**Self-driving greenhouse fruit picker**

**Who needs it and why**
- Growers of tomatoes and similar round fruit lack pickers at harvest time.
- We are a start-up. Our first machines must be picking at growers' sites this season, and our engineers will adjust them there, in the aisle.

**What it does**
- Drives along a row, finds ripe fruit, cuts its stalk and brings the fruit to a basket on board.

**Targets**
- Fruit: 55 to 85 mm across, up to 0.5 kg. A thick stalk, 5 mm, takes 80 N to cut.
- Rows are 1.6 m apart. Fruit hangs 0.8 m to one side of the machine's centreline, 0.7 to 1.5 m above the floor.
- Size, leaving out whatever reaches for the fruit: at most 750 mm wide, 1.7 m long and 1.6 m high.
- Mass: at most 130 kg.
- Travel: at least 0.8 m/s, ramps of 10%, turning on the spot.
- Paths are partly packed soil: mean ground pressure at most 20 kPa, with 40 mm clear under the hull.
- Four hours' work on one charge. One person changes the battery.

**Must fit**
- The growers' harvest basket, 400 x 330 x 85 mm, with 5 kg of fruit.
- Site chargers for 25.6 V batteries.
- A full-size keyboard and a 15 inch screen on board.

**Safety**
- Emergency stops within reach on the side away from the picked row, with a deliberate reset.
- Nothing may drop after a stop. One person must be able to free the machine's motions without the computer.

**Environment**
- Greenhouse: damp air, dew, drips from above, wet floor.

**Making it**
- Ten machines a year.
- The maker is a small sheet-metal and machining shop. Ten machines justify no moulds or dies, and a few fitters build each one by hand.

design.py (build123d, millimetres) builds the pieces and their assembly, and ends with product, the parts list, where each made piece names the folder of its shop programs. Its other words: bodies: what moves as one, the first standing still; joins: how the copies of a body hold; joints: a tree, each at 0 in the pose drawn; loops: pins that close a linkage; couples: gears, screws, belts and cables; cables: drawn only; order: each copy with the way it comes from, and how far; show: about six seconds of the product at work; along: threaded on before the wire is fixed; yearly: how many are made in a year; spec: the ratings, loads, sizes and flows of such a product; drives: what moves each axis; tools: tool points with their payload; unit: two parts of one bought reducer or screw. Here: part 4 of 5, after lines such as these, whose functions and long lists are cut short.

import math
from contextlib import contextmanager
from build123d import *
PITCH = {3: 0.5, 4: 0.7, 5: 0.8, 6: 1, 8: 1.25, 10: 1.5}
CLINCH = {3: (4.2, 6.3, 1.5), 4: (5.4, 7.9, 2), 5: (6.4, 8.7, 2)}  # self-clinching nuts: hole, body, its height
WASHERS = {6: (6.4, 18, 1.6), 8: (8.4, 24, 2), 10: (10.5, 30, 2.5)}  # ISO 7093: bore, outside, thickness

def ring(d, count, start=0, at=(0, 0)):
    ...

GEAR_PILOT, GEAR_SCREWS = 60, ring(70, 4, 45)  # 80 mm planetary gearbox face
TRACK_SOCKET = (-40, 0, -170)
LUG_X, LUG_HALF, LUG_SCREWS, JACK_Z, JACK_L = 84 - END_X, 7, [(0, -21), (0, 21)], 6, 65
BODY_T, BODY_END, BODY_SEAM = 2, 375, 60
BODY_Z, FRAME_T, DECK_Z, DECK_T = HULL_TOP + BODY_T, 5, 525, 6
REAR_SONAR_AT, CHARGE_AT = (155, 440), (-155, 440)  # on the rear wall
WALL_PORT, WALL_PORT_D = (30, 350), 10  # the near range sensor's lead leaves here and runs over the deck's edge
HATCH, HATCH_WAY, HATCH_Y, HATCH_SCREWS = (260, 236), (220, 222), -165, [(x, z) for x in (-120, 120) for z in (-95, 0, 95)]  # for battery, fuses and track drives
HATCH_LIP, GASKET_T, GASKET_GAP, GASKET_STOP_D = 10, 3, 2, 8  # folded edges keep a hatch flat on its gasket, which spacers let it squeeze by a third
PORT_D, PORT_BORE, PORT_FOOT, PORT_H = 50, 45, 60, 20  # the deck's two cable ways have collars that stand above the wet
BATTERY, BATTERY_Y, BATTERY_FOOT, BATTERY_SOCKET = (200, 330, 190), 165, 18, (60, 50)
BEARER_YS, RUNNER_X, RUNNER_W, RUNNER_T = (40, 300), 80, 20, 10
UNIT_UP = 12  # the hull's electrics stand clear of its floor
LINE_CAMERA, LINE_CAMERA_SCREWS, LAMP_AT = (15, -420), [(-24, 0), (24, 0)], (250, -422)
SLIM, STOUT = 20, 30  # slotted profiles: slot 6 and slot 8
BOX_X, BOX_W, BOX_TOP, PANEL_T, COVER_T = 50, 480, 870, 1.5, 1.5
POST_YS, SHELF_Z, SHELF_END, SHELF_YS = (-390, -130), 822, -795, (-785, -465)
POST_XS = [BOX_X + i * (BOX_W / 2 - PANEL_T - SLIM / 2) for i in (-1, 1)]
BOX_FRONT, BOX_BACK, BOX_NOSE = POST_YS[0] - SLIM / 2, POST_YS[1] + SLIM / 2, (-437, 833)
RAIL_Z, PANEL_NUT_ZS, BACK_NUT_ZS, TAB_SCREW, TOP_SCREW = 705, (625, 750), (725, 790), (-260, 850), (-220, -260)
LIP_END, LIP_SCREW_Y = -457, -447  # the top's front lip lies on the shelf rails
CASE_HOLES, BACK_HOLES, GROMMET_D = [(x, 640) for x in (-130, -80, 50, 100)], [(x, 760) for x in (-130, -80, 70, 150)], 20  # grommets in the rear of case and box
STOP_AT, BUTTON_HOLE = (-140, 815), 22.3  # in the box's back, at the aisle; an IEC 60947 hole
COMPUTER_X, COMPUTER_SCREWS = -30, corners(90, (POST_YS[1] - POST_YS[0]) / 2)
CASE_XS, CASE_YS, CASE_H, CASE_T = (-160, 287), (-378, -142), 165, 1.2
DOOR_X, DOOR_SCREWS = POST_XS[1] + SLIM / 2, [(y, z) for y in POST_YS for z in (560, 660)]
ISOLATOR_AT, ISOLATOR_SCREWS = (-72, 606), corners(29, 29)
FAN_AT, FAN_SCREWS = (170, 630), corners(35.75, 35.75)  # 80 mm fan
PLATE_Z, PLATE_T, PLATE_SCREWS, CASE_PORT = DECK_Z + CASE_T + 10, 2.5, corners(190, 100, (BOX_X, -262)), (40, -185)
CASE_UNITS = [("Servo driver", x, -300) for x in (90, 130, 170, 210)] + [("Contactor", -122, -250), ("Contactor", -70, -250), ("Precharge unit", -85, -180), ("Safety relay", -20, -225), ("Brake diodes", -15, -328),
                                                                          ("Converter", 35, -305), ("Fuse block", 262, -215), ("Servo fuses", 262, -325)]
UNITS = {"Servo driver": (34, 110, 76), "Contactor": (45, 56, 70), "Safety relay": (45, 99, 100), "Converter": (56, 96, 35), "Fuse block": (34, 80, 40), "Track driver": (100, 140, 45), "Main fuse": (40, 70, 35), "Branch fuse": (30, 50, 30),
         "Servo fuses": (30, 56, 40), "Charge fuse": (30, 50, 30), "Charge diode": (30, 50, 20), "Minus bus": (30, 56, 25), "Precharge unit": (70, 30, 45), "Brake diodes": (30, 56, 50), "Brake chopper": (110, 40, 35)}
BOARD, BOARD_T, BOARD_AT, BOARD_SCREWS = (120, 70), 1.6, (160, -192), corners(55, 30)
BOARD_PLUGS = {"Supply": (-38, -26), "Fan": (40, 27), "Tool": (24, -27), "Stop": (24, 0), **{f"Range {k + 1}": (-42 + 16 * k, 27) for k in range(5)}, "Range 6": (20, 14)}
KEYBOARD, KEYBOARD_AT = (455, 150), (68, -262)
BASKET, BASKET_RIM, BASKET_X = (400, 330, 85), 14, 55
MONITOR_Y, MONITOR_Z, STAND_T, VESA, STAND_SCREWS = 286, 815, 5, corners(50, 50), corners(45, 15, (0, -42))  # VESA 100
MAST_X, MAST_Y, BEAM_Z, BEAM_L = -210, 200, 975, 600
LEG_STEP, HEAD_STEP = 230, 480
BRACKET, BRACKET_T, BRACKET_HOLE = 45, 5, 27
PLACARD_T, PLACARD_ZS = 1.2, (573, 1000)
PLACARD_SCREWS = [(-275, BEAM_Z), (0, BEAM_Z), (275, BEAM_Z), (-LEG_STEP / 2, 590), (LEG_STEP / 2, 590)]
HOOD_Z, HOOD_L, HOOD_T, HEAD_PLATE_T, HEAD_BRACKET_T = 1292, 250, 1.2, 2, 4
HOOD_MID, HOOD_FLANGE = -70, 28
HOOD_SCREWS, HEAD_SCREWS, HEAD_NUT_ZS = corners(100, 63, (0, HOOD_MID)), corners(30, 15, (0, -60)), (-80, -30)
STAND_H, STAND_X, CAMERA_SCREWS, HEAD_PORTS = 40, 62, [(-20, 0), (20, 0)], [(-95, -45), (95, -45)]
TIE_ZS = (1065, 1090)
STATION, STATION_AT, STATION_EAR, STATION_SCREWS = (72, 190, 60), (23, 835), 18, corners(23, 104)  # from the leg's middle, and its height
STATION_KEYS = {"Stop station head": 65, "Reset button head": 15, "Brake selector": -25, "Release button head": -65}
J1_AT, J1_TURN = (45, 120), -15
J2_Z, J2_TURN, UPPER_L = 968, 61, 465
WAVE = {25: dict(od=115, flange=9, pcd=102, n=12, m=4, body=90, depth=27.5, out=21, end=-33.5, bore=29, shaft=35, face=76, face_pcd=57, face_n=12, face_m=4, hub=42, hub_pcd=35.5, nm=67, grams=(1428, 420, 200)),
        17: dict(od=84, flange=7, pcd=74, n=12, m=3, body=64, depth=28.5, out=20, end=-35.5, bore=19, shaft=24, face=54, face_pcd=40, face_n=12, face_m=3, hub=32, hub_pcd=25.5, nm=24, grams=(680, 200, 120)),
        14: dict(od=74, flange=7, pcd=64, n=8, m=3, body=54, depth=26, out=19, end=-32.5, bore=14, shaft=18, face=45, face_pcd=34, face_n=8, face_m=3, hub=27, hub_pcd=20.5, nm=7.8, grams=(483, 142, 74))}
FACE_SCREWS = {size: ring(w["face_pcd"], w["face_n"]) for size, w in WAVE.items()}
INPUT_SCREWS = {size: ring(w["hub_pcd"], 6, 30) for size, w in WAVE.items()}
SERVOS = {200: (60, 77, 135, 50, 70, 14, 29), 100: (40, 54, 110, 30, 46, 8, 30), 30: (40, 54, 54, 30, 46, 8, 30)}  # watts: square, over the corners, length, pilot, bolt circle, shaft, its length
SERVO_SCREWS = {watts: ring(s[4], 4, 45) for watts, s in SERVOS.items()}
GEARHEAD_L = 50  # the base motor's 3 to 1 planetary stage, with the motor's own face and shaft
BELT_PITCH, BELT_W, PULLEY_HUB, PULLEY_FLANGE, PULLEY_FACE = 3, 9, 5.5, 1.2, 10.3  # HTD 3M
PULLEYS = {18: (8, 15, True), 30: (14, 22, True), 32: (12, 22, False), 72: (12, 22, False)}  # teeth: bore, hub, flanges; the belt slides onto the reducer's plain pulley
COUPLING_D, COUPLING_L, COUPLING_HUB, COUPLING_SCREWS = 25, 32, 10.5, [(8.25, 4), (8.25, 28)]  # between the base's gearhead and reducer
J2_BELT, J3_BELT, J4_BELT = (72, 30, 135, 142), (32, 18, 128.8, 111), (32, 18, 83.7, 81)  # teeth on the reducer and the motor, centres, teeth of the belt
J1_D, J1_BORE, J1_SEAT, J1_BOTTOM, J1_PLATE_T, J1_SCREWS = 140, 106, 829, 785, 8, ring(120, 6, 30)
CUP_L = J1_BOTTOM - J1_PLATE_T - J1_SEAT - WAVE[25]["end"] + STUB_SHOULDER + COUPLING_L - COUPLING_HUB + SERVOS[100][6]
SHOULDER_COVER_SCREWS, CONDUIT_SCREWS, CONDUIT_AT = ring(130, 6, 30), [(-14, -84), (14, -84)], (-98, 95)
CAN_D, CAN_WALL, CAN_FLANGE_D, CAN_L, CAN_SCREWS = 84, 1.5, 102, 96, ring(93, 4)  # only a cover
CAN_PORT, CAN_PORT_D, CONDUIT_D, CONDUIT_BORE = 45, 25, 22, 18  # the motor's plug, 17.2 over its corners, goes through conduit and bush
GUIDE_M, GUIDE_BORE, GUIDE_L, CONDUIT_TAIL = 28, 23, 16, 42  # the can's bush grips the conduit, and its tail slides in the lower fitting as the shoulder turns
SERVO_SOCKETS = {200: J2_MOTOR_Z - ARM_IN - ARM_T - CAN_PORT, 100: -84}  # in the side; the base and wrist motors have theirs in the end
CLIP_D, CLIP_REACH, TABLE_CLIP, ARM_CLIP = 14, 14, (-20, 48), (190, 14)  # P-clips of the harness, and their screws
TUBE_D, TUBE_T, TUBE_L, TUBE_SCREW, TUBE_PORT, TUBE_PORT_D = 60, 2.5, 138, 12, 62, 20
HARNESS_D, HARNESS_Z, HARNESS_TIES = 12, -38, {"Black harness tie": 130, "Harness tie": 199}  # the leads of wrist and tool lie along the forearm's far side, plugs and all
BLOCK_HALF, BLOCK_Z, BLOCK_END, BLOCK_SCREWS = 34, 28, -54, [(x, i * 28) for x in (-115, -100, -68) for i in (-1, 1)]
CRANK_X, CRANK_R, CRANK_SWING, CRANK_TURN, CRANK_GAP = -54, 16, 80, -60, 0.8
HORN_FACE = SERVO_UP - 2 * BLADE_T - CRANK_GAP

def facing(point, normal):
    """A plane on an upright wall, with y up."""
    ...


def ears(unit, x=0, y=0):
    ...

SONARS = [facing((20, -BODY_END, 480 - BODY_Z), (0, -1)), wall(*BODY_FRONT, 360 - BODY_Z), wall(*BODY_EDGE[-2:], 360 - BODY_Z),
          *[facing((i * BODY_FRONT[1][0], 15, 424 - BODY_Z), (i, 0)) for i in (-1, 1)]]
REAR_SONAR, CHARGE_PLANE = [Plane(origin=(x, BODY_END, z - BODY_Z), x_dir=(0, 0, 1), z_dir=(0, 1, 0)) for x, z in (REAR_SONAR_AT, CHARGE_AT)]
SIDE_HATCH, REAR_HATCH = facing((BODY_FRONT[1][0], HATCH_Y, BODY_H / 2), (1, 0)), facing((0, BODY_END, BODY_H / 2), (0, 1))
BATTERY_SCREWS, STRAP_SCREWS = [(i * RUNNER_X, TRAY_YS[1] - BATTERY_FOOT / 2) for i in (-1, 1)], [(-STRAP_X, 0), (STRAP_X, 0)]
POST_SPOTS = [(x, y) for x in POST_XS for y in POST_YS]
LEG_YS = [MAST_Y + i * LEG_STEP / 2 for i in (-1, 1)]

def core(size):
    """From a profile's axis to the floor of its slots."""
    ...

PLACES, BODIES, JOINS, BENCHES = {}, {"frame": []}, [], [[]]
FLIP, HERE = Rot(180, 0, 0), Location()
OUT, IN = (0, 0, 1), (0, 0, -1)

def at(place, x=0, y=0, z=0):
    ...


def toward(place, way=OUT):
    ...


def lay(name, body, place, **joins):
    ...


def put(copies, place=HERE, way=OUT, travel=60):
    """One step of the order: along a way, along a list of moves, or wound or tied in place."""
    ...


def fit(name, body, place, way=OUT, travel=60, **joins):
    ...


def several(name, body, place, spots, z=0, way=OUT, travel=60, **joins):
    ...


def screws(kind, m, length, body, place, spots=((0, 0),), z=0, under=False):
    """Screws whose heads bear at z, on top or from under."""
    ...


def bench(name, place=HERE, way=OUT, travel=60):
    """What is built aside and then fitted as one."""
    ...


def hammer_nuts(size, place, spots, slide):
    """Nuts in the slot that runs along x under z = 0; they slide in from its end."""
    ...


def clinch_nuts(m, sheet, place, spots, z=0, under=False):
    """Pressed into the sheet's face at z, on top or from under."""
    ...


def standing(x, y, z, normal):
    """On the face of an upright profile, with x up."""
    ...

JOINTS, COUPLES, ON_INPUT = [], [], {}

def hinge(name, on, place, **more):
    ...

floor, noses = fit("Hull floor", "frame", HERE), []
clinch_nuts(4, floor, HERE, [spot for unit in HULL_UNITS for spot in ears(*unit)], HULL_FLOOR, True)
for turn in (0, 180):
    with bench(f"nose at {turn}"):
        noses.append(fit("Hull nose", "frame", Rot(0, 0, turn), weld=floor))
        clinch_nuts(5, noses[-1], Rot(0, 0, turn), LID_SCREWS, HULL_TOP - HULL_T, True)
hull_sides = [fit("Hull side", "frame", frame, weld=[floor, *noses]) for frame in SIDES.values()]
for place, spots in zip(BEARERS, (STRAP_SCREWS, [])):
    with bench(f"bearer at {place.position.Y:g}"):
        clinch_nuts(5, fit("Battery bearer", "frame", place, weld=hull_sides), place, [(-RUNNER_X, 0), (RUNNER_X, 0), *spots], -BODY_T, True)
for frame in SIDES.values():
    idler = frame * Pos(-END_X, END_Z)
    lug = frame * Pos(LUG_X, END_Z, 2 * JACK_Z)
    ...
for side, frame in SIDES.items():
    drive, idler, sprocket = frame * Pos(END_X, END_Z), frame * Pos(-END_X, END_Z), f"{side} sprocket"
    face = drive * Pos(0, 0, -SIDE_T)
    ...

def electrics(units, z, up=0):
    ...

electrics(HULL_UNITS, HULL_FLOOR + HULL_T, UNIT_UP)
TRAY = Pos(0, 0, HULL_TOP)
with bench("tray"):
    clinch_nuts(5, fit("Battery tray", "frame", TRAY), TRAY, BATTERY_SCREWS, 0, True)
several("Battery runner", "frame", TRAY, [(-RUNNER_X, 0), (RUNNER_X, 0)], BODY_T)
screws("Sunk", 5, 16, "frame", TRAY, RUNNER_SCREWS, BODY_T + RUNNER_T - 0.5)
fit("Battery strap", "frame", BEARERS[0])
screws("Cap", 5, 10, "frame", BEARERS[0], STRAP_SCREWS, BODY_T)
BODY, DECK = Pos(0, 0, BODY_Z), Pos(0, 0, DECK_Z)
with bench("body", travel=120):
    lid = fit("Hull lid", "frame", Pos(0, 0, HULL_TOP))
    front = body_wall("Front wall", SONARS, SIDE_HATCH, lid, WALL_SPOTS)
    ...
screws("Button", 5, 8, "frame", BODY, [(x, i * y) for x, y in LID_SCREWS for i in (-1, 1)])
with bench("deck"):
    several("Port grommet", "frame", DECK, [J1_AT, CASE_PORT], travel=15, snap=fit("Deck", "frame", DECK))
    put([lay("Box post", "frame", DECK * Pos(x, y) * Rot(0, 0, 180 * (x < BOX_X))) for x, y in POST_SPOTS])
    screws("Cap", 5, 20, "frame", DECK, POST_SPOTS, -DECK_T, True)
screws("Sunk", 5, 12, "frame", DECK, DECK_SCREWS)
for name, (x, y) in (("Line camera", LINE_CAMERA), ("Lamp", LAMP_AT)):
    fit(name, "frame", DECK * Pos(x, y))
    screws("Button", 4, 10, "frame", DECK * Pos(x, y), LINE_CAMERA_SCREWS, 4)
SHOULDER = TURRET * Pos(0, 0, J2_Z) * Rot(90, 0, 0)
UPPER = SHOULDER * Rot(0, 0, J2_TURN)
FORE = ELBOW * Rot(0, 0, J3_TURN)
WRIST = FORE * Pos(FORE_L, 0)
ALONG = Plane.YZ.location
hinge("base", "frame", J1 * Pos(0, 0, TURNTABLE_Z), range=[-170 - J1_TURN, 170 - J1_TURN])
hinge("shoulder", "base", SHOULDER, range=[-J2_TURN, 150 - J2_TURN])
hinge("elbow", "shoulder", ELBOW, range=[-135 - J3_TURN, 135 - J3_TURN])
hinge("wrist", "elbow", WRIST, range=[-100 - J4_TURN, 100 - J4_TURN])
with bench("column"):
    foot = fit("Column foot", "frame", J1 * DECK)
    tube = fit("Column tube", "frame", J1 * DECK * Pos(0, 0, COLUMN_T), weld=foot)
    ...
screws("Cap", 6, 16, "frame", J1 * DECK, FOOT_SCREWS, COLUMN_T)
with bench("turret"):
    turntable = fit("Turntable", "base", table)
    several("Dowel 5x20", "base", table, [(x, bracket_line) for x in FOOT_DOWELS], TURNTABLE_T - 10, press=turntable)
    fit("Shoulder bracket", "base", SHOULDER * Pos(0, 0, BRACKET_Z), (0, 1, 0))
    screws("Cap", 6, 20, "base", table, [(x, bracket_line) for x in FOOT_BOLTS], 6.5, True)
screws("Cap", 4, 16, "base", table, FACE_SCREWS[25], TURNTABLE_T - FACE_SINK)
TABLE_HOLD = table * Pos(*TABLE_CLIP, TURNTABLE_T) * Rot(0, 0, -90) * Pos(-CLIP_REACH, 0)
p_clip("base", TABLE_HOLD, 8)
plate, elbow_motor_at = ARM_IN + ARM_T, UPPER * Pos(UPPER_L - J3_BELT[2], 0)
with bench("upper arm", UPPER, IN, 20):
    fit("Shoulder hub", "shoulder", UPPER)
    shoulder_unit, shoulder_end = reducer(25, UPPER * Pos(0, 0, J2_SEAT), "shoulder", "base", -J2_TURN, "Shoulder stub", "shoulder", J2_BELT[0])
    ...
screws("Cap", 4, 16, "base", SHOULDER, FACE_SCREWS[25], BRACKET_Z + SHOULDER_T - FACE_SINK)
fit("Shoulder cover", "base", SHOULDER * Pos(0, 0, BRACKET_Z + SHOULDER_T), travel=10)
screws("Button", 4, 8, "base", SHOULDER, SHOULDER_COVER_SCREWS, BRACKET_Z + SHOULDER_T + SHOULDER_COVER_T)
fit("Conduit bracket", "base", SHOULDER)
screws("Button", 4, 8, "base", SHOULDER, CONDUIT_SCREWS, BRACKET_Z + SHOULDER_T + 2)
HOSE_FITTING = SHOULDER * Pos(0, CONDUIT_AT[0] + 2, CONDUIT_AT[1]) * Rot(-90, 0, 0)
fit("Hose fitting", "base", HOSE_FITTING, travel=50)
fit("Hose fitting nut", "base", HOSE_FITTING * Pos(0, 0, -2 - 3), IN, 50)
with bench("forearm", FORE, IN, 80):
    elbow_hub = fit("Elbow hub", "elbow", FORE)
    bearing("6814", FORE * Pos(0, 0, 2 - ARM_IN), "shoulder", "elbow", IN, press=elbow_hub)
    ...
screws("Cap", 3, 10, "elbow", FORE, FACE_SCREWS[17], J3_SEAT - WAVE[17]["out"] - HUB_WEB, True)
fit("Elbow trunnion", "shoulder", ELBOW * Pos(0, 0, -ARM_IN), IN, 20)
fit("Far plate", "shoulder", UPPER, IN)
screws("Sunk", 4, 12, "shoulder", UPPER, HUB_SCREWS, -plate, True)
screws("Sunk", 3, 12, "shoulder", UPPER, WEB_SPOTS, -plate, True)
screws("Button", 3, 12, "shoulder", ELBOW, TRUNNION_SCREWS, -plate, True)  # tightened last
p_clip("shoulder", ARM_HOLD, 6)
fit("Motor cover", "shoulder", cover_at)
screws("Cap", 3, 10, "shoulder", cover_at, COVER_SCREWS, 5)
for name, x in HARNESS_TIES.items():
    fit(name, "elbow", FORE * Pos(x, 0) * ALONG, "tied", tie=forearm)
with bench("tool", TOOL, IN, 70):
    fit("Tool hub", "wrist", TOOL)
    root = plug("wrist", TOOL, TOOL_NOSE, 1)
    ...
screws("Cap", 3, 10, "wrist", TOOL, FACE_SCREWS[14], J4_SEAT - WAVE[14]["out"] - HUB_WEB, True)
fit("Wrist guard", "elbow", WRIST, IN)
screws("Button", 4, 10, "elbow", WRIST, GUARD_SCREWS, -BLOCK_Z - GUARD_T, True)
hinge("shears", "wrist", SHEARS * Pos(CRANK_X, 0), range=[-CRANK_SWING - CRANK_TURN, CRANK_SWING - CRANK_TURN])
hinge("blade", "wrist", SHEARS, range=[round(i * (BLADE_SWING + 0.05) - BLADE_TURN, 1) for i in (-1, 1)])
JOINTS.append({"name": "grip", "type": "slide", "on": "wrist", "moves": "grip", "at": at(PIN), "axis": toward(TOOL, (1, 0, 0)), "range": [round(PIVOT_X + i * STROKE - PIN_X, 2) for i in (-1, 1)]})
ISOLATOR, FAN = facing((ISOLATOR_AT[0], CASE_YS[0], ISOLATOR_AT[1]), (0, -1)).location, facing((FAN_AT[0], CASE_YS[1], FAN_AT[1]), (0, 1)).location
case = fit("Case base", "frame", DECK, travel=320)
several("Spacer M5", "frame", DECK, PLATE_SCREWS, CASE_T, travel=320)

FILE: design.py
with bench("mounting plate", travel=320):
    panel, board_at = fit("Mounting plate", "frame", Pos(0, 0, PLATE_Z)), Pos(*BOARD_AT, PLATE_Z + PLATE_T)
    clinch_nuts(4, panel, HERE, [spot for unit in CASE_UNITS for spot in ears(*unit)], PLATE_Z, True)
    clinch_nuts(3, panel, board_at, BOARD_SCREWS, -PLATE_T, True)
    electrics(CASE_UNITS, PLATE_Z + PLATE_T)
    several("Spacer M3", "frame", board_at, BOARD_SCREWS)
    fit("IO board", "frame", board_at * Pos(0, 0, 6))
    screws("Cap", 3, 12, "frame", board_at, BOARD_SCREWS, 6 + BOARD_T)
several("Plain washer", "frame", Pos(0, 0, PLATE_Z), PLATE_SCREWS, PLATE_T)
screws("Cap", 5, 20, "frame", Pos(0, 0, PLATE_Z), PLATE_SCREWS, PLATE_T + 1)
fit("Isolator", "frame", ISOLATOR, (0, 1, 0), 130)
put([lay("Isolator plate", "frame", ISOLATOR), lay("Isolator knob", "isolator", ISOLATOR)], ISOLATOR, travel=30)
screws("Sunk", 4, 16, "frame", ISOLATOR, ISOLATOR_SCREWS, 8)
fit("Fan", "frame", FAN * Pos(0, 0, -CASE_T) * FLIP, (0, -1, 0), 110)
screws("Button", 4, 35, "frame", FAN, FAN_SCREWS)
several("Lock nut", "frame", FAN * FLIP, FAN_SCREWS, CASE_T + 25, travel=10)
for x, z in CASE_HOLES:
    fit("Grommet", "frame", facing((x, CASE_YS[1], z), (0, 1)).location, travel=10, snap=case)
hinge("isolator", "frame", ISOLATOR, range=[0, 90], holds_by=["Isolator knob-1", "Isolator-1"])


def button(name, place, parts):
    JOINTS.append({"name": name, "type": "slide", "on": "frame", "moves": name, "at": at(place), "axis": toward(place), "range": [-5, 0], "holds_by": parts[::-1]})


# White box and shelf
POST_TOP, RAIL_START, SHELF_TOP = SHELF_Z - SLIM / 2, POST_XS[0] + SLIM / 2, SHELF_Z + SLIM / 2
SIDE_SCREWS = {-1: [(y, z) for y in POST_YS for z in PANEL_NUT_ZS], 1: [(y, PANEL_NUT_ZS[1]) for y in POST_YS]}
for i, x in zip((-1, 1), POST_XS):
    for y in POST_YS:
        hammer_nuts(SLIM, standing(x + i * SLIM / 2, y, 0, (i, 0)), [(z, 0) for post, z in SIDE_SCREWS[i] + DOOR_SCREWS * (i > 0) if post == y], POST_TOP)
    hammer_nuts(SLIM, standing(x, BOX_BACK, 0, (0, 1)), [(z, 0) for z in BACK_NUT_ZS], POST_TOP)
for y in POST_YS:
    with bench(f"rail at {-y}", travel=130):
        fit("Cross rail", "frame", Pos(RAIL_START, y, RAIL_Z) * ALONG)
        hammer_nuts(SLIM, Pos(0, y, RAIL_Z + SLIM / 2), [(COMPUTER_X + x, 0) for x, _ in COMPUTER_SCREWS[::2]], RAIL_START)
for i, x in zip((-1, 1), POST_XS):
    screws("Button", 5, 25, "frame", ALONG, [(y, RAIL_Z) for y in POST_YS], x + i * core(SLIM), i < 0)
computer_at = Pos(COMPUTER_X, sum(POST_YS) / 2, RAIL_Z + SLIM / 2)
fit("Computer", "frame", computer_at, travel=120)
screws("Button", 5, 6, "frame", computer_at, COMPUTER_SCREWS, 2)
with bench("shelf"):
    for x in POST_XS:
        fit("Shelf rail", "frame", Pos(x, BOX_BACK, SHELF_Z) * Rot(90, 0, 0))
        hammer_nuts(SLIM, Pos(x, 0, SHELF_TOP) * Rot(0, 0, 90), [(LIP_SCREW_Y, 0)], SHELF_END)
    bearers = [fit("Cross rail", "frame", Pos(RAIL_START, y, SHELF_Z) * ALONG, (0, 1, 0)) for y in SHELF_YS]
    for i, x in zip((-1, 1), POST_XS):
        screws("Button", 5, 25, "frame", ALONG, [(y, SHELF_Z) for y in SHELF_YS], x + i * core(SLIM), i < 0)
screws("Button", 5, 25, "frame", HERE, POST_SPOTS, SHELF_Z + core(SLIM))
with bench("box top"):
    top = fit("Box top", "frame", Pos(BOX_X, 0))
    for i in (-1, 1):
        clinch_nuts(4, top, ALONG, [TAB_SCREW], BOX_X + i * (BOX_W / 2 - PANEL_T - COVER_T), i > 0)
    clinch_nuts(4, top, Pos(BOX_X, 0), [TOP_SCREW], BOX_TOP - COVER_T, True)
    screws("Button", 4, 6, "frame", Pos(BOX_X, 0), [TOP_SCREW], BOX_TOP)
screws("Button", 5, 6, "frame", HERE, [(x, LIP_SCREW_Y) for x in POST_XS], SHELF_TOP + COVER_T)
for i, name in ((-1, "Box side"), (1, "Far side")):
    outside = BOX_X + i * BOX_W / 2
    fit(name, "frame", Pos(outside - PANEL_T * (i > 0), 0) * ALONG, (0, 0, i))
    screws("Button", 5, 6, "frame", ALONG, SIDE_SCREWS[i], outside, i < 0)
    screws("Button", 4, 8, "frame", ALONG, [TAB_SCREW], outside, i < 0)
back = Pos(0, BOX_BACK + PANEL_T) * Plane.XZ.location
STOP = back * Pos(*STOP_AT) * FLIP
with bench("box back", back, IN):
    rear_panel = fit("Box back", "frame", back)
    button("stop", STOP, put([lay("Stop button", "frame", STOP), lay("Stop button head", "stop", STOP)], STOP))
    fit("Stop button nut", "frame", STOP * Pos(0, 0, -PANEL_T - 3), IN)
    for x, z in BACK_HOLES:
        fit("Grommet", "frame", back * Pos(x, z) * FLIP, travel=10, snap=rear_panel)
screws("Button", 5, 6, "frame", back, [(x, z) for x in POST_XS for z in BACK_NUT_ZS], 0, True)
fit("Keyboard", "frame", Pos(*KEYBOARD_AT, BOX_TOP), rests=top)
fit("Basket", "frame", Pos(BASKET_X, sum(SHELF_YS) / 2, SHELF_TOP), travel=100, rests=bearers)
fit("Case lid", "frame", DECK, (1, 0, 0), 470)
screws("Button", 5, 6, "frame", ALONG, DOOR_SCREWS, DOOR_X + CASE_T)

stand, screen = DECK * Pos(J1_AT[0], MONITOR_Y), facing((J1_AT[0], MONITOR_Y, MONITOR_Z), (0, 1)).location
with bench("monitor", way=(0, 1, 0), travel=200):
    fit("Monitor stand", "frame", stand)
    fit("Monitor", "frame", screen)
    screws("Button", 4, 12, "frame", screen, VESA, -STAND_T, True)
screws("Cap", 5, 12, "frame", stand, STAND_SCREWS, STAND_T)

# Mast
BEAM_TOP, LEG_TOP, MAST_FACE = BEAM_Z + STOUT / 2, BEAM_Z - STOUT / 2, MAST_X - STOUT / 2
HEADS = [Pos(MAST_X, MAST_Y + i * HEAD_STEP / 2, HOOD_Z) * Rot(0, 0, 90 + 90 * i) for i in (-1, 1)]


def corner_bracket(place):
    fit("Corner bracket", "frame", place, (1, 0, 1))
    screws("Cap", 6, 12, "frame", place, [(BRACKET_HOLE, 0)], BRACKET_T)
    screws("Cap", 6, 12, "frame", place * ALONG, [(0, BRACKET_HOLE)], BRACKET_T)


for y in LEG_YS:
    fit("Mast leg", "frame", DECK * Pos(MAST_X, y))
    for i in (-1, 1):
        hammer_nuts(STOUT, standing(MAST_X + i * STOUT / 2, y, 0, (i, 0)), [(DECK_Z + BRACKET_HOLE, 0)] + [(PLACARD_SCREWS[-1][1], 0)] * (i < 0), LEG_TOP)
        corner_bracket(DECK * Pos(MAST_X + i * STOUT / 2, y) * Rot(0, 0, 90 - 90 * i))
hammer_nuts(STOUT, standing(MAST_X, LEG_YS[1] + STOUT / 2, 0, (0, 1)), [(STATION_AT[1] + y, 0) for _, y in STATION_SCREWS[2:]], LEG_TOP)
KNEES = [Pos(MAST_X, y - i * STOUT / 2, LEG_TOP) * Rot(0, 0, -90 * i) * FLIP for y, i in zip(LEG_YS, (-1, 1))]
for y, i in zip(LEG_YS, (-1, 1)):
    hammer_nuts(STOUT, standing(MAST_X, y - i * STOUT / 2, 0, (0, -i)), [(LEG_TOP - BRACKET_HOLE, 0)], LEG_TOP)
PLACARD = facing((MAST_FACE, MAST_Y, 0), (-1, 0)).location
with bench("beam"):
    fit("Mast beam", "frame", Pos(MAST_X, MAST_Y + BEAM_L / 2, BEAM_Z) * Rot(90, 0, 0))
    hammer_nuts(STOUT, PLACARD, PLACARD_SCREWS[:3], BEAM_L / 2)
    for knee in KNEES:
        hammer_nuts(STOUT, knee, [(BRACKET_HOLE, 0)], (LEG_STEP - STOUT - BEAM_L) / 2)
screws("Button", 8, 40, "frame", HERE, [(MAST_X, y) for y in LEG_YS], BEAM_Z + core(STOUT))
for knee in KNEES:
    fit("Corner bracket", "frame", knee, [(20, 0, 20), (0, 100, 0)])
    fit("Cap screw M6x12", "frame", knee * Pos(BRACKET_HOLE, 0, BRACKET_T), [(0, 0, 40), (0, 100, 0)])
    fit("Cap screw M6x12", "frame", knee * ALONG * Pos(0, BRACKET_HOLE, BRACKET_T), [(0, 0, 40), (100, 0, 0)])
PANEL = facing((MAST_X + STATION_AT[0], LEG_YS[1] + STOUT / 2, STATION_AT[1]), (0, 1)).location
KEYS = {name: (body, PANEL * Pos(0, y, STATION[2])) for (name, y), body in zip(STATION_KEYS.items(), ("rear stop", "reset", "brake choice", "brake release"))}
station, *keys = put([lay("Stop station", "frame", PANEL), *[lay(name, *key) for name, key in KEYS.items()]], PANEL)
screws("Button", 6, 10, "frame", PANEL, STATION_SCREWS[2:], 3)
for (body, place), key in zip(KEYS.values(), keys):
    if body == "brake choice":
        hinge(body, "frame", place, range=[0, 135], holds_by=[key, station])
    else:
        button(body, place, [station, key])
for k, (head, i) in enumerate(zip(HEADS, (-1, 1))):
    post = Pos(MAST_X, head.position.Y, BEAM_TOP)
    hammer_nuts(STOUT, post * Rot(0, 0, 90), [(j * (STOUT / 2 + BRACKET_HOLE), 0) for j in (-1, 1)], i * (BEAM_L - HEAD_STEP) / 2)
    upright = fit("Mast post", "frame", post)
    screws("Button", 8, 40, "frame", post, z=-STOUT / 2 - core(STOUT), under=True)
    for j in (-1, 1):
        hammer_nuts(STOUT, standing(MAST_X, head.position.Y + j * STOUT / 2, 0, (0, j)), [(BEAM_TOP + BRACKET_HOLE, 0)] + [(HOOD_Z + z, 0) for z in HEAD_NUT_ZS] * (j == i), HOOD_Z)
        corner_bracket(post * Pos(0, j * STOUT / 2) * Rot(0, 0, 90 * j))
    fit("Head bracket", "frame", head, (0, -1, 0))
    screws("Button", 6, 12, "frame", head * Plane.XZ.location, [(0, z) for z in HEAD_NUT_ZS], STOUT / 2 + HEAD_BRACKET_T)
    mount, feet = head * Pos(0, HOOD_MID) * Rot(0, 0, 180 * k), [(j * STAND_X, 0) for j in (-1, 1)]
    with bench(f"head plate {k + 1}"):
        head_plate = fit("Head plate", "frame", head)
        clinch_nuts(4, head_plate, head, HEAD_SCREWS)
        clinch_nuts(4, head_plate, mount, feet, -HEAD_PLATE_T, True)
        several("Head grommet", "frame", head, HEAD_PORTS, travel=10, snap=head_plate)
    screws("Button", 4, 10, "frame", head, HEAD_SCREWS, -HEAD_PLATE_T - HEAD_BRACKET_T, True)
    with bench(f"camera {k + 1}"):
        fit("Camera stand", "frame", mount)
        fit("Mast camera", "frame", mount * Pos(0, 0, STAND_H))
        screws("Button", 4, 8, "frame", mount, CAMERA_SCREWS, STAND_H - 2, True)
    screws("Button", 4, 8, "frame", mount, feet, 2)
    with bench(f"hood {k + 1}", travel=120):
        halves = []
        for name, spots, way in (("Hood nose", HOOD_SCREWS[::2], -1), ("Hood tail", HOOD_SCREWS[1::2], 1)):
            with bench(f"{name.lower()} {k + 1}", head, (0, way, 0)):
                halves.append(fit(name, "frame", head, weld=list(halves)))
                clinch_nuts(4, halves[-1], head, spots, HOOD_T)
        for name, way in (("Hood face", -i), ("Hood end", i)):
            fit(name, "frame", head * Pos(way * (HOOD_L + HOOD_T) / 2, 0), (way, 0, 0), weld=halves)
    screws("Button", 4, 8, "frame", head, HOOD_SCREWS, -HEAD_PLATE_T, True)
    for z in TIE_ZS:
        fit("Cable tie", "frame", Pos(MAST_X, head.position.Y, z), "tied", tie=upright)
fit("Placard", "frame", PLACARD)
screws("Button", 6, 8, "frame", PLACARD, PLACARD_SCREWS, PLACARD_T)
PACK = TRAY * Pos(0, BATTERY_Y, BODY_T + RUNNER_T)
fit("Battery", "frame", PACK, (0, 1, 0), BODY_END + 10)
screws("Cap", 5, 20, "frame", TRAY, BATTERY_SCREWS, BODY_T + RUNNER_T + 3)
for plane in (SIDE_HATCH, REAR_HATCH):
    place = BODY * plane.location * Pos(0, 0, GASKET_GAP)
    with bench(f"hatch at {plane.origin.Y:g}", place, travel=20):
        fit("Hatch gasket", "frame", place, IN, glue=fit("Hatch", "frame", place))
        several("Spacer M4", "frame", place, HATCH_SCREWS, -GASKET_GAP, IN, 10)
    screws("Button", 4, 8, "frame", place, HATCH_SCREWS, CASE_T)


# Materials and finishes
SHAFT_STEEL, ALU, SHEET_ALU, PROFILE_ALU = "steel C45", "aluminium 6061-T6", "aluminium 5052-H32", "aluminium 6063-T6"
BLACK, WHITE, BEIGE, HOOD_BLUE, PLACARD_BLUE, LABEL_BLUE = "#1b1c1a paint", "#d8d6cc paint", "#b9b39f paint", "#2a97dd paint", "#2b86b8 paint", "#1d3fa0 paint"
ANODISED = "#1b1c1a anodised aluminium"
PALE, OLIVE, BRIGHT, ZINC, DARK = "#c9c7b8 paint", "#55543f paint", "aluminium", "zinc steel", "#1c1c1c plastic"
MADE = [(SHEET_ALU, BLACK, ["Hatch", "Hull floor", "Hull nose", "Battery bearer", "Hull lid", "Front wall", "Rear wall", "Body frame", "Skirt", "Monitor stand", "Conduit bracket"]),
        (SHAFT_STEEL, "blackened steel", ["Axle", "Idler axle", "Drive shaft", "Motor hub", "Shoulder stub", "Elbow stub", "Wrist stub"]),
        ("stainless steel 420", "stainless steel", ["Fixed blade", "Moving blade", "Clevis pin"]),
        (ALU, BLACK, ["Hull side", "Deck", "Column foot", "Column tube", "Column ring"]),
        (ALU, ANODISED, ["Wheel hub", "Idler cap", "Outer drum", "Inner drum", "Drive housing", "Skirt spacer", "Sprocket", "Turntable", "Shoulder bracket", "Shoulder cover", "Motor can", "Elbow flange", "Elbow motor plate",
                      "Elbow cheek", "Wrist cheek", "Wrist arm", "Wrist guard", "Arm tube", "Tool tube", "Gripper head", "Cutter plate"]),
        (ALU, BRIGHT, ["Hub cap", "Tension block", "Tension lug", "Bearing sleeve", "Base motor plate", "Base housing", "Motor mount", "Cheek plug", "Elbow trunnion", "Tube plug", "Clevis"]),
        (ALU, PALE, ["Shoulder hub", "Near plate", "Far plate", "Elbow hub", "Wrist block", "Tool hub"]),
        (ALU, OLIVE, ["Arm web"]),
        (PROFILE_ALU, BRIGHT, ["Box post", "Cross rail", "Shelf rail", "Mast leg", "Mast beam", "Mast post"]),
        (SHEET_ALU, WHITE, ["Box top", "Head bracket", "Head plate"]),
        (SHEET_ALU, BEIGE, ["Box side", "Far side", "Box back", "Case base", "Case lid"]),
        (SHEET_ALU, BRIGHT, ["Mounting plate", "Camera stand", "Battery tray", "Battery strap"]),
        (SHEET_ALU, HOOD_BLUE, ["Hood nose", "Hood tail", "Hood end", "Hood face"]),
        (SHEET_ALU, PLACARD_BLUE, ["Placard"]),
        (SHEET_ALU, LABEL_BLUE, ["Front label", "Side label"]),
        ("rubber", "black rubber", ["Large tyre", "Small tyre", "Idler tyre"]),
        ("foam", "#3a3a38 foam", ["Finger pad", "Hatch gasket"]),
        ("PA12", DARK, ["Motor cover", "Finger", "Far finger", "Tool housing"]),
        ("acetal (POM)", "white plastic", ["Battery runner"]),
        ("FR4", "green", ["IO board"])]
PIECES = {name: {"folder": name.lower().replace(" ", "_"), "material": material, "finish": finish} for material, finish, names in MADE for name in names}


def tapped(m, z0, z1, spots=((0, 0),), male=False, pitch=None):
    return [{"male": male, "d": m, "pitch": pitch or PITCH[m], "from": [x, y, z0], "to": [x, y, z1]} for x, y in spots]


def buy(name, sold_as, material, finish, grams, threads=None, **more):
    PIECES[name] = {"bought": sold_as, "material": material, "finish": finish, "grams": grams, **({"threads": threads} if threads else {}), **more}


for name in PLACES:
    kind, *_, size = name.split() * 2
    standard = {"Cap": "ISO4762", "Button": "ISO7380", "Sunk": "ISO10642", "Set": "ISO4026", "Dowel": "ISO2338"}.get(kind)
    if standard and name not in PIECES:
        PIECES[name] = {"bought": f"{standard} {size}"}
for size, weights in (("6202", (13, 32)), ("6004", (21, 48))):
    PIECES.update({f"Bearing {size} {part} ring": {"bought": f"BEARING {size}", "grams": grams} for part, grams in zip(("inner", "outer"), weights)})
for part, grams in (("inner", 55), ("outer", 85)):
    buy(f"Bearing 6814 {part} ring", "thin section bearing 70 x 90 x 10, radial, sealed, 12 kN", "steel", "steel", grams)
PIECES["Tension lug"]["threads"] = [{"male": False, "d": 6, "pitch": 1, "from": [LUG_HALF, 0, -JACK_Z], "to": [-LUG_HALF, 0, -JACK_Z]}, *tapped(5, 0, -2 * JACK_Z, LUG_SCREWS)]
PIECES.update({f"Clinch nut M{m}": {"bought": f"CLINCH M{m}"} for m in CLINCH})
PIECES.update({"Tapping screw": {"bought": "TAPPING 2.9x9.5"}, "Lock nut": {"bought": "ISO10511 M4"}, "Pivot nut": {"bought": "ISO4035 M4"}, "Plain washer": {"bought": "ISO7089 M5"}})
buy("Pivot screw", "shoulder screw 5 x 8, M4, 12.9", "steel", "blackened steel", 3.7, tapped(4, -1.2, -8, male=True))
PIECES["Clevis pin"]["threads"] = tapped(4, 0, 3.5, male=True)
buy("Disc spring", "disc spring DIN 2093 B 10, 10 x 5.2 x 0.4, 0.7 high when free", "spring steel", "blackened steel", 0.2, flexible=True)
buy("Jack screw", f"socket cap screw M6 x {JACK_L}, threaded to the head, stainless A2", "stainless steel", "stainless steel", 14, tapped(6, 0, -JACK_L, male=True))
buy("Idler washer", "heavy washer DIN 7349 M8, 21 x 4, zinc steel", "steel", ZINC, 9.1)
buy("Unit spacer", f"aluminium round spacer M4 x {UNIT_UP}, plain, outside 8", "aluminium", BRIGHT, 1.2)
buy("P-clip", "cushioned steel cable clamp for a 14 mm bundle, one M5 screw", "steel", "black rubber", 7.8)
for m, (_, d, t) in WASHERS.items():
    buy(f"Washer M{m}", f"large or penny washer ISO7093 M{m}, {d} x {t}, zinc steel", "steel", ZINC, round(d * d * t / 185, 1))
for m, length, grams in ((3, 6, 0.3), (4, GASKET_GAP, 0.2), (5, 10, 1.5)):
    buy(f"Spacer M{m}", f"aluminium round spacer M{m} x {length}, plain, outside {2 * m}", "aluminium", BRIGHT, grams)
buy("Hammer nut 20", "hammer nut for profile 20, slot 6, M5, steel", "steel", ZINC, 1, tapped(5, 1.3, -3.1))
buy("Hammer nut 30", "hammer nut for profile 30, slot 8, M6, steel", "steel", ZINC, 3.2, tapped(6, 1.6, -4.2))
buy("Corner bracket", "die-cast corner bracket for profile 30, 45 x 45 x 28", "aluminium", BRIGHT, 38)
buy("Key", "round-ended key 6 x 6, 25 long, to DIN 6885 form A", "steel", "steel", 6.7)
buy("Stub key", "round-ended key 4 x 4, 10 long, to DIN 6885 form A", "steel", "steel", 1.1)
buy("Coupling", "metal bellows coupling 25 x 32 with slit clamp hubs, bores 8 and 8, 3 N m, takes 0.2 of offset", "aluminium", BRIGHT, 26,
    [{"male": False, "d": 3, "pitch": 0.5, "from": [x, -0.5, z], "to": [x, -9.4, z]} for x, z in COUPLING_SCREWS])
for name, bore, hole, sheet, grams in (("Grommet", 15, GROMMET_D, PANEL_T, 1.9), ("Head grommet", 15, GROMMET_D, HEAD_PLATE_T, 2.1), ("Tube grommet", 15, TUBE_PORT_D, TUBE_T + 2, 2.3), ("Wall grommet", 4, WALL_PORT_D, BODY_T, 0.8)):
    buy(name, f"slit snap-in rubber cable bush with a lip, bore {bore}, for a {hole} mm hole in {sheet} mm sheet", "rubber", "black rubber", grams, flexible=True)  # it goes on once the plugs are through the hole
buy("Port grommet", f"snap-in rubber cable bush with a sealing foot and a {PORT_H} mm collar, bore {PORT_BORE}, for a {PORT_D} mm hole in {DECK_T} mm plate", "rubber", "black rubber", 16, flexible=True)
buy("Cable tie", "cable tie 4.8 x 200, nylon, 220 N", "nylon", "white plastic", 1.2, flexible=True)
for name, finish in (("Harness tie", "white plastic"), ("Black harness tie", DARK)):
    buy(name, "cable tie 4.8 x 300, nylon, 220 N", "nylon", finish, 1.7, flexible=True)
buy("Track", "endless rubber track with steel cords, 100 wide, 43 drive lugs at 50 pitch", "rubber", "#8c867a rubber", 2900)
for name, grams in (("Track motor", 4400), ("Track motor output", 200)):
    buy(name, "brushless gear motor 24 V 400 W, 3400 rpm, planetary 25 to 1, spring brake, encoder, hollow output 20", "aluminium", BLACK, grams, tapped(6, 0, -12, GEAR_SCREWS) * (grams > 1000))
for size, w in WAVE.items():
    holes = (None, tapped(w["face_m"], w["out"], w["out"] - 1.5 * w["face_m"], FACE_SCREWS[size]), tapped(3, w["end"], w["end"] + 4.5, INPUT_SCREWS[size]))
    for part, grams, threads in zip(("housing", "output", "input"), w["grams"], holes):
        buy(f"Reducer {size} {part}", f"strain wave reducer, hollow unit {size}, 100 to 1, {w['nm']} N m, bore {w['bore']}", "steel", "steel", grams, threads)
for kind, watts, extra, grams in (("Servo", 200, "0.64 N m, spring brake", 1400), ("Servo", 100, "0.32 N m, spring brake", 620), ("Servo", 30, "0.095 N m", 250),
                                  ("Geared servo", 100, "0.32 N m, planetary stage 3 to 1, 0.9 N m at its shaft, spring brake", 920)):
    name = f"{kind} {watts} W"
    buy(name, f"servo motor 24 V {watts} W, 3000 rpm, {extra}, multi-turn absolute encoder without battery", "aluminium", BLACK, grams, tapped(4, 0, -8, SERVO_SCREWS[watts]))
    buy(f"{name} shaft", PIECES[name]["bought"], "steel", "steel", 60 if watts > 100 else 20)

for teeth, (bore, hub, flanged) in PULLEYS.items():
    buy(f"Pulley {teeth}", f"{'flanged' if flanged else 'plain'} HTD 3M pulley with a keyway and two set screws, {teeth} teeth, 9 wide, {bore} bore", "aluminium", BRIGHT, round(teeth ** 2 / 40),
        [{"male": False, "d": 3, "pitch": 0.5, "from": [x * hub / 2, y * hub / 2, PULLEY_HUB / 2], "to": [x * bore / 2, y * bore / 2, PULLEY_HUB / 2]} for x, y in ((1, 0), (0, -1))])
for axis, belt in (("Shoulder", J2_BELT), ("Elbow", J3_BELT), ("Wrist", J4_BELT)):
    buy(f"{axis} belt", f"timing belt round-tooth 3 mm, 9 wide, endless, {belt[3] * BELT_PITCH} long, {belt[3]} teeth", "rubber", "black rubber", round(belt[3] / 14))
buy("Can fitting", "snap-in rubber conduit bush, bore 18, that grips a 22 mm conduit, for a 25 mm hole", "rubber", "#8f918c rubber", 7, flexible=True)
buy("Hose fitting", "threaded conduit guide M28x1.5 with flared mouths, bore 23, for a 22 mm conduit", "nylon", DARK, 7, tapped(GUIDE_M, 0, -GUIDE_L, male=True, pitch=1.5))
buy("Hose fitting nut", "thin panel nut M28x1.5, hexagon 32, 3 thick, brass", "brass", "nickel", 7, tapped(GUIDE_M, 0, 3, pitch=1.5))
for name, grams, threads in (("Actuator", 70, tapped(10, 0, 9, male=True)), ("Actuator rod", 10, tapped(4, 0, 5, male=True))):
    buy(name, "micro linear actuator 12 V 5 W, 16 stroke, 50 N, self-locking, with position and force feedback", "aluminium", BLACK, grams, threads)
for name, grams, threads in (("Shear servo", 76, None), ("Shear servo horn", 6, tapped(3, HORN_FACE, 12, [(CRANK_R, 0)]))):
    buy(name, "hobby servo with a metal lever horn, standard case, brushless, steel gears, 12 V, 1.5 N m at 1 A, stalls at 4.5 N m and 3 A", "aluminium", BLACK, grams, threads)
for name, pins, amps in (("Tool socket", 12, 1.5), ("Camera socket", 4, 2)):
    buy(name, f"sealed M12 bulkhead socket, A-coded, {pins} contacts, 30 V {amps} A each", "brass", "nickel", 20, tapped(16, 0, 10, male=True, pitch=1.5))
buy("Socket nut", "thin panel nut M16x1.5, hexagon 19, 3 thick, brass", "brass", "nickel", 2.8, tapped(16, 0, 3, pitch=1.5))
buy("Tool camera", "USB endoscope camera 5 V 1 W, 14 x 30", "aluminium", BLACK, 12)
buy("Mast camera", "industrial colour camera with lens, 12 V 3 W", "aluminium", BLACK, 330, tapped(4, 0, 8, CAMERA_SCREWS))
buy("Line camera", "USB ball camera with foot, 5 V 1.5 W", "ABS", DARK, 115)
buy("Lamp", "USB LED spot lamp 5 V 3 W", "aluminium", BLACK, 80)
buy("Range sensor", "ultrasonic range sensor 5 V, flange mount", "ABS", "#2b2b29 plastic", 35)
buy("Charge socket", "panel charging socket 30 V 20 A with cap and interlock contact", "nylon", DARK, 45)
buy("Stop button", "emergency stop button 22 mm, twist release, two break contacts 24 V 3 A", "nylon", "#e0b400 plastic", 40, tapped(22, 0, -13, male=True, pitch=1.5))
buy("Stop button head", PIECES["Stop button"]["bought"], "nylon", "#c8261c plastic", 15)
for name, finish, grams in (("Stop station", "#e0b400 plastic", 380), ("Stop station head", "#c8261c plastic", 15), ("Reset button head", "#1d3fa0 plastic", 3), ("Brake selector", DARK, 6), ("Release button head", "white plastic", 3)):
    buy(name, "flanged control station 72 x 190 x 60, IP65, 24 V 3 A: emergency stop with two break contacts, two momentary push buttons, selector switch of four positions", "ABS", finish, grams)
buy("Stop button nut", "thin panel nut M22x1.5, hexagon 27, 3 thick, brass", "brass", "nickel", 6, tapped(22, 0, 3, pitch=1.5))
for name, finish, grams in (("Isolator", DARK, 220), ("Isolator plate", "#e59a1c plastic", 35), ("Isolator knob", "#c8261c plastic", 40)):
    buy(name, "rotary isolator switch 80 A 48 V DC, four-hole panel mount", "nylon", finish, grams, tapped(4, -CASE_T, -CASE_T - 12, ISOLATOR_SCREWS) * (name == "Isolator"))
for name, sold_as, grams in (("Servo driver", "servo driver 24 V, 10 A, 30 A peak, CAN, safe torque off input, brake output with a supply terminal of its own", 260),
                             ("Track driver", "brushless motor driver 24 V, 25 A, 60 A peak, CAN, safe torque off input, brake output with a supply terminal of its own", 650),
                             ("Contactor", "DC contactor 80 A with a mirror contact, coil 24 V (18 to 32)", 330), ("Converter", "DC converter 24 V (18 to 36) to 12 V, 150 W", 300),
                             ("Safety relay", "safety relay 24 V (18 to 32), two channels, five contacts of 6 A, monitored reset, feedback loop", 320),
                             ("Precharge unit", "precharge module 24 V: resistor 10 ohm 50 W, its relay, and a coil output that follows after 0.6 s", 110),
                             ("Brake diodes", "diode terminal module 24 V, five pairs of 3 A diodes, each pair with a varistor", 70),
                             ("Brake chopper", "shunt regulator for a 24 V bus, on at 30.5 V, with its resistor, 0.5 ohm 100 W, 60 A peak", 280),
                             ("Fuse block", "blade fuse block with negative bus, six ways, 32 V 100 A", 120), ("Main fuse", "main fuse 80 A 32 V in its holder", 110),
                             ("Branch fuse", "bolt-down fuse 30 A 32 V in its holder", 50), ("Charge fuse", "bolt-down fuse 20 A 32 V in its holder", 50),
                             ("Charge diode", "ideal diode module 32 V 30 A", 40), ("Minus bus", "covered bus bar, six studs, 100 A", 70),
                             ("Servo fuses", "blade fuse block with negative bus, four ways (10, 15, 10 and 5 A), 32 V 60 A", 70)):
    buy(name, sold_as, "aluminium" if "driver" in name or name in ("Converter", "Brake chopper") else "nylon", DARK, grams)
buy("Battery", "lithium iron phosphate battery 25.6 V 60 Ah, with protection board, thermistor, handle and an 80 A socket", "ABS", DARK, 14000)
buy("Fan", "fan 12 V 2 W, 80 x 25", "nylon", DARK, 80)
buy("Computer", "fanless industrial computer 12 V 60 W", "aluminium", BLACK, 2600)
buy("Monitor", "industrial monitor 15 inch, 12 V 12 W, VESA 100", "ABS", DARK, 2400, tapped(4, 0, 9, VESA))
buy("Keyboard", "full-size wireless keyboard", "ABS", DARK, 550)
buy("Basket", "plastic mesh basket 400 x 330 x 85", "PP", "#79b4ea plastic", 330)

CABLES = []


def lead(d, finish, *legs):
    """A cable through corners, which are rounded. A leg is a point on the frame, or (body, place, points in that place)."""
    route = [stop for leg in legs for stop in ([(leg[0], (leg[1] * Pos(*p)).position) for p in leg[2]] if isinstance(leg[0], str) else [("frame", Vector(*leg))])]
    spans = [b[1] - a[1] for a, b in zip(route, route[1:])]
    need = [0, *[math.tan(math.radians(u.get_angle(v)) / 2) for u, v in zip(spans, spans[1:])], 0]
    radii = [0.98 * span.length / max(a + b, 0.01) for span, a, b in zip(spans, need, need[1:])]
    stops = [(*route[0], spans[0])]
    for k, (body, corner) in enumerate(route[1:-1]):
        back = need[k + 1] * min(radii[k], radii[k + 1], 12 * d)
        stops += [(body, corner + span.normalized() * back * i, span) for i, span in ((-1, spans[k]), (1, spans[k + 1])) if back > 1 or i > 0]
    CABLES.append({"d": d, "finish": finish, "through": [[body, [round(v, 1) for v in point], [round(v, 3) for v in way.normalized()]] for body, point, way in [*stops, (*route[-1], spans[-1])]]})


def top(unit, x=0, y=0, copy=0):
    """A terminal on top of an electrical unit."""
    return tuple(at(PLACES[unit][copy], x, y, UNITS[unit][2] - 10 * (y > UNITS[unit][1] / 4)))


def over(a, b, z):
    return [a, (*a[:2], z), (*b[:2], z), b]


def riser(low, port, high, under, above):
    """From the body up through the floor of the control case."""
    return [*low, (*low[-1][:2], under), (*port, under), (*port, above), (*high[:2], above), high]


def behind(z, x):
    """The straight way out through the grommets of case and box."""
    return [(x, -185, z), (x, -65, z)]


RED, INK, GREY, IVORY = "#b02018 rubber", "black rubber", "#8f918c plastic", "#d8d6cc rubber"
PORTS = ring(35, 11, at=CASE_PORT) + [CASE_PORT]
SWITCH_IN, SWITCH_OUT = [tuple(at(ISOLATOR, x, 35, -40)) for x in (20, -20)]
HEADERS = {name: (BOARD_AT[0] + x, BOARD_AT[1] + y, PLATE_Z + PLATE_T + 6 + BOARD_T) for name, (x, y) in BOARD_PLUGS.items()}
# All leads keep clear of the battery; its own two end in one plug, just behind the rear hatch
for finish, i, end in ((RED, 1, top("Main fuse", 0, 26)), (INK, -1, top("Minus bus", 6, 20))):
    x, y, z = at(PACK, BATTERY_SOCKET[0] + 8 * i, BATTERY[1] / 2 - 15, BATTERY_SOCKET[1])
    lead(8, finish, (x, y, z), (x, y + 42 - 4.5 * i, z), (end[0] - 10 * i, y + 42 - 4.5 * i, z), (end[0] - 10 * i, 0, z), (*end[:2], z), end)
lead(8, RED, *riser([top("Main fuse", 0, -20)], PORTS[0], SWITCH_IN, 440, 676))
lead(8, INK, *riser([top("Minus bus", 6, -15)], PORTS[4], top("Fuse block", 10, -32), 400, 650))
lead(8, RED, *over(SWITCH_OUT, top("Contactor", 0, -5), 660))
lead(6, RED, *over(top("Contactor", -12, -5), top("Fuse block", -10, -32), 678))
lead(8, RED, *over(top("Contactor", 0, -20), top("Contactor", 0, -20, 1), 645))
lead(8, RED, *riser([top("Branch fuse", -5, -15, 1)], PORTS[11], top("Contactor", 0, 20, 1), 420, 668))
lead(6, RED, *over(top("Branch fuse", 7, -15, 1), top("Branch fuse", 0, -15), 195))
for k in range(2):
    lead(6, RED, *over(top("Branch fuse", 0, 18, k), top("Track driver", 0, 20, k), 240))
    lead(6, INK, *over(top("Minus bus", -8, 12 * k - 10), top("Track driver", -20, 20, k), 260))
    lead(5, INK, *over(top("Safety relay", -14, -10 - 15 * k), top("Contactor", 12, -5, k), 660))
    lead(6, RED if k else INK, *over(top("Branch fuse", 0, -20) if k else top("Minus bus", 6, -24), top("Brake chopper", 40 - 80 * k), 190))
    lead(4, RED, *over(top("Contactor", -10, 20 - 40 * k, 1), top("Precharge unit", 10 * k), 640 + 8 * k))
    driver, gland, i = top("Track driver", 30, 0, k), at(PLACES["Track motor"][k], *TRACK_SOCKET), 1 - 2 * k
    lead(9, INK, driver, (*driver[:2], 222), (gland[0], gland[1] + 95 * i, 222), (gland[0], gland[1] + 45 * i, gland[2]), gland)
lead(4, INK, *over(top("Track driver", -4, 50), top("Track driver", 0, 50, 1), 205))
lead(4, INK, *riser([top("Track driver", 4, 50)], PORTS[7], top("Servo driver", -8, -10), 410, 646))
# From the safety relay, by the brake diodes, one lead runs from driver to driver with the torque-off line, the brake rail and the core of each brake coil
lead(4, INK, *over(top("Safety relay", -14, 5), top("Precharge unit", 25), 652))
lead(5, INK, *over(top("Safety relay", 10, -40), top("Brake diodes", 0, 20), 652))
lead(6, INK, *over(top("Brake diodes", 6, -15), top("Servo driver", -10, -35), 655))
for k in range(3):
    lead(6, INK, *over(top("Servo driver", 10, -35, k), top("Servo driver", -10, -35, k + 1), 640))
lead(6, INK, *riser([top("Track driver", 20, 50)], PORTS[5], top("Brake diodes", -6, -15), 430, 664))
lead(6, INK, *over(top("Track driver", -16, 50), top("Track driver", -16, 50, 1), 215))
for d, finish, dz, end in ((5, RED, 8, top("Charge diode", 0, 18)), (5, INK, -8, top("Minus bus", -6, 20))):
    x, y, z = at(BODY * CHARGE_PLANE.location, dz, 0, -22)
    lead(d, finish, (x, y, z), (x, -70, z + 12), (*end[:2], z + 12), end)
lead(5, RED, *over(top("Charge diode", 0, -15), top("Charge fuse", 0, 18), 190))
lead(5, RED, *over(top("Charge fuse", 0, -15), top("Main fuse", -12, -25), 195))
lead(4, INK, at(BODY * CHARGE_PLANE.location, 0, 8, -22), *riser([(CHARGE_AT[0] + 8, -90, CHARGE_AT[1] + 30)], PORTS[10], top("Safety relay", -6, 40), CHARGE_AT[1] + 30, 655)[1:])
(LOW_X, LOW_Z), (ARM_X, _), (LOOP_X, _), (SLEEVE_X, _), (CAM_X, CAM_Z), (SCREEN_X, _), (USB_X, _), (BUTTON_X, _) = CASE_HOLES + BACK_HOLES
for k, (plane, port) in enumerate(zip((*SONARS, REAR_SONAR), (8, 9, 6, None, 2, 1))):
    near, inner, header = at(BODY * plane.location, 0, 0, -22), at(BODY * plane.location, 0, 0, -440 if plane is REAR_SONAR else -70), HEADERS[f"Range {k + 1}"]
    if port:
        lead(4, INK, near, *riser([inner], PORTS[port], header, inner[2], 590)[1:])
    else:  # out by the near wall, round the rear of the sensor's beam and over the deck's edge
        lead(4, INK, near, inner, (inner[0], *WALL_PORT), (-240, *WALL_PORT), (-240, 80, 375), (-250, 80, 465), (-296, -20, 505), (-296, -29, DECK_Z + 7), (-280, -25, DECK_Z + 7), (-215, -5, DECK_Z + 2.5), (LOW_X, -20, DECK_Z + 2.5),
             *behind(LOW_Z - 5, LOW_X)[::-1], (LOW_X, -235, 662), (65, -215, 662), (95, -185, 575), (*header[:2], 575), header)
lead(8, RED, *over(top("Contactor", 14, 20, 1), top("Servo fuses", -6, 20), 678))
lead(8, INK, *over(top("Fuse block", 0, -36), top("Servo fuses", 6, 20), 620))
lead(4, INK, *over(top("Fuse block", -10, -5), top("Safety relay", 0, 40), 668))
lead(4, INK, *over(top("Fuse block", -10, 10), top("Brake diodes", 0, 0), 684))
lead(5, INK, *over(top("Fuse block", -10, -18), top("Converter", -15), 660))
for k, d in enumerate((7, 9, 7, 7)):
    lead(d, INK, *over(top("Servo fuses", 0, 6 - 9 * k), top("Servo driver", 0, -45, k), 645 + 9 * k))
for k in range(3):
    lead(4, INK, *over(top("Servo driver", 4, -25, k), top("Servo driver", -4, -25, k + 1), 635))
lead(7, INK, (*J1_AT, J1_BOTTOM - J1_PLATE_T - CUP_L - SERVOS[100][2] - GEARHEAD_L), (*J1_AT, DECK_Z + 3), (*J1_AT, 498), (*PORTS[3], 498), (*PORTS[3], DECK_Z + 3), *over((*PORTS[3], 0), top("Servo driver", 0, 40), 640)[1:])
# The computer's lead parts at the converter: CAN goes on to the drivers, and USB to the board
lead(3, INK, *over(top("Converter", 6, 35), top("Servo driver", -8, -25), 632))
lead(3, INK, *over(top("Converter", -6, 35), (BOARD_AT[0] - 55, BOARD_AT[1] + 5, HEADERS["Supply"][2]), 605))
lead(4, INK, *over(top("Converter", 15), HEADERS["Supply"], 645))
lead(5, INK, *over(top("Safety relay", 0, 10), HEADERS["Stop"], 672))
lead(3, INK, (FAN_AT[0] + 40, CASE_YS[1] - 14, FAN_AT[1]), (FAN_AT[0] + 60, CASE_YS[1] - 14, FAN_AT[1]), (FAN_AT[0] + 60, HEADERS["Fan"][1], 590), (*HEADERS["Fan"][:2], 590), HEADERS["Fan"])
COMPUTER_BACK, COMPUTER_FRONT = sum(POST_YS) / 2 + 110, sum(POST_YS) / 2 - 110
STOP_BLOCK, GLAND = at(STOP, 0, 0, -47), at(PANEL, 0, -STATION[1] / 2 - 16, STATION[2] / 2)
lead(5, INK, STOP_BLOCK, (STOP_BLOCK[0], -195, STOP_BLOCK[2]), (BUTTON_X, -195, STOP_BLOCK[2]), (BUTTON_X, -170, CAM_Z), (BUTTON_X, -75, CAM_Z), *behind(LOW_Z + 4, LOOP_X)[::-1], *over((20, -195, 0), top("Safety relay", 6, 44), 665)[1:])
lead(7, INK, GLAND, (*GLAND[:2], 660), (-125, 345, DECK_Z + 4), (-125, -20, DECK_Z + 4), (LOOP_X, -20, DECK_Z + 40), *behind(LOW_Z - 3, LOOP_X)[::-1], *over((25, -205, 0), top("Safety relay", 6, 34), 658)[1:])
lead(6, INK, *over(top("Safety relay", 14, 34), top("Brake diodes", 8, 8), 646))  # the station's lead goes on with the release lines
lead(8, INK, top("Converter", 0, 35), (35, -270, 678), (LOW_X, -230, 660), *behind(LOW_Z + 2, LOW_X), (SCREEN_X - 3.5, -65, CAM_Z), (SCREEN_X - 3.5, COMPUTER_BACK, CAM_Z))
lead(6, INK, (SCREEN_X + 4, COMPUTER_BACK, CAM_Z), (SCREEN_X + 4, -60, CAM_Z), (-110, 100, 690), (-60, 230, 750), (-60 + 25, MONITOR_Y, 750))
lead(4, INK, (LINE_CAMERA[0], LINE_CAMERA[1] + 9, DECK_Z + 4), (LINE_CAMERA[0], LINE_CAMERA[1] + 9, 740), (LINE_CAMERA[0], COMPUTER_FRONT, 740))
lead(4, INK, (*LAMP_AT, DECK_Z + 36), (*LAMP_AT, 735), (60, LAMP_AT[1] + 10, 740), (60, COMPUTER_FRONT, 740))
for k, head in enumerate(HEADS):
    y, i = head.position.Y, 2 * k - 1
    for j in (-1, 1):
        port, eye = (MAST_X - HEAD_PORTS[1][0], y - i * HEAD_PORTS[1][1] + 3 * j), (CAM_X + 2.7 * j, CAM_Z + 2.7 * i)
        down = [(-186, y - 6 * j, 1030), (-184, y - 6 * j, 860)] if k == 0 else [(-186, y + 6 * j, 1030), (-184, 400, 1005 + 6 * j), (-182, 270 - 6 * j, 985), (-176, 270 - 6 * j, 610), (-170, 6 * j, 610)]
        hanging, tied = Vector(*port, HOOD_Z - 40 + 15 * j), Vector(MAST_X - 15 + 8 * j, y + 24, 1110 - 25 * j)
        lead(5, INK, (MAST_X - 35, y - i * HOOD_MID + 3 * j, HOOD_Z + STAND_H + 25), (*port, HOOD_Z + STAND_H + 25), tuple(hanging), tuple(tied),
             (-186, y + 24, 1065 - 12 * j), *down[1:], (eye[0], -60, eye[1]), (eye[0], COMPUTER_BACK, eye[1]))
    lead(15, INK, *[tuple(hanging + (tied - hanging).normalized() * s) for s in (18, 53)])  # the ferrite that is moulded on the data lead
# The shoulder motor's lead: slack round the column, then in the conduit, and straight onto the motor's socket
CONDUIT_WAY = [("base", HOSE_FITTING, [(0, 0, 60)]), ("base", SHOULDER, [(4, 2, CONDUIT_AT[1] + 6)]), ("shoulder", CAN_FITTING, [(0, 0, 50)])]
lead(9, IVORY, top("Servo driver", 0, 40, 1), (130, -260, 672), (ARM_X, -240, 668), *behind(LOW_Z, ARM_X), (-150, -60, 585), (-155, 20, 620), (-140, 45, 690), (-40, 30, 600),
     ("base", HOSE_FITTING, [(0, 0, -190)]), *CONDUIT_WAY, ("shoulder", CAN_FITTING, [(0, 0, SERVOS[200][0] / 2 - CAN_D / 2)]))
lead(CONDUIT_D, GREY, ("base", HOSE_FITTING, [(0, 0, -CONDUIT_TAIL)]), *CONDUIT_WAY, ("shoulder", CAN_FITTING, [(0, 0, 6)]))
# The leads of elbow, wrist and tool share a sleeve: slack round the column, clipped to the turntable and the far plate, and parted under the motor cover
J3_MOTOR_X, CLIP_UP, GATHER = UPPER_L - J3_BELT[2], CLIP_D / 2 + 2.3, (SLEEVE_X, -160, LOW_Z)
for d, start in ((7, top("Servo driver", 0, 40, 2)), (6, top("Servo driver", 0, 40, 3)), (6.5, HEADERS["Tool"])):
    lead(d, INK, start, (*start[:2], LOW_Z + 8), (SLEEVE_X, -235, LOW_Z), GATHER)
MOUTH = (J3_MOTOR_X - 62, 0, -plate - CLIP_UP)
lead(CLIP_D, INK, GATHER, (SLEEVE_X, -50, LOW_Z), (150, 20, 555), (30, -10, 545), (-100, 70, 550), (-110, 200, 600),
     ("base", TABLE_HOLD, [(0, -100, -150), (0, -100, CLIP_UP), (0, 70, CLIP_UP)]), ("base", SHOULDER, [(30, -15, -85)]), ("shoulder", UPPER, [(110, *MOUTH[1:]), MOUTH]))
lead(7, INK, ("shoulder", UPPER, [MOUTH, (J3_MOTOR_X - 40, 0, plate + SERVO_SOCKETS[100]), (J3_MOTOR_X - 20, 0, plate + SERVO_SOCKETS[100])]))
# Nothing is threaded through a link: the other leads pass the motor, go on in a thinner sleeve in a free loop over the elbow, and are tied to the forearm
FRONT_MOUTH, PARTING = (J3_MOTOR_X + 62, *MOUTH[1:]), ("elbow", FORE, [(HARNESS_TIES["Harness tie"] + 6, 0, HARNESS_Z)])

for d, z in ((6, -56), (6.5, -63)):
    lead(d, INK, ("shoulder", UPPER, [MOUTH, (J3_MOTOR_X - 26, 26, z), (J3_MOTOR_X + 26, 26, z), FRONT_MOUTH]))
lead(HARNESS_D, INK, ("shoulder", UPPER, [FRONT_MOUTH, (UPPER_L - 35, *MOUTH[1:])]), ("elbow", FORE, [(5, 0, -90), (75, 0, -62), (112, 0, HARNESS_Z)]), PARTING)


def plugged(place):
    return "wrist", place, [(0, 0, 35), (0, 0, 10)]


lead(6, INK, PARTING, ("elbow", WRIST, [(-J4_BELT[2] - 22, 0, -58), (-J4_BELT[2], 0, -58), (-J4_BELT[2], 0, BLOCK_Z - SERVOS[30][2])]))
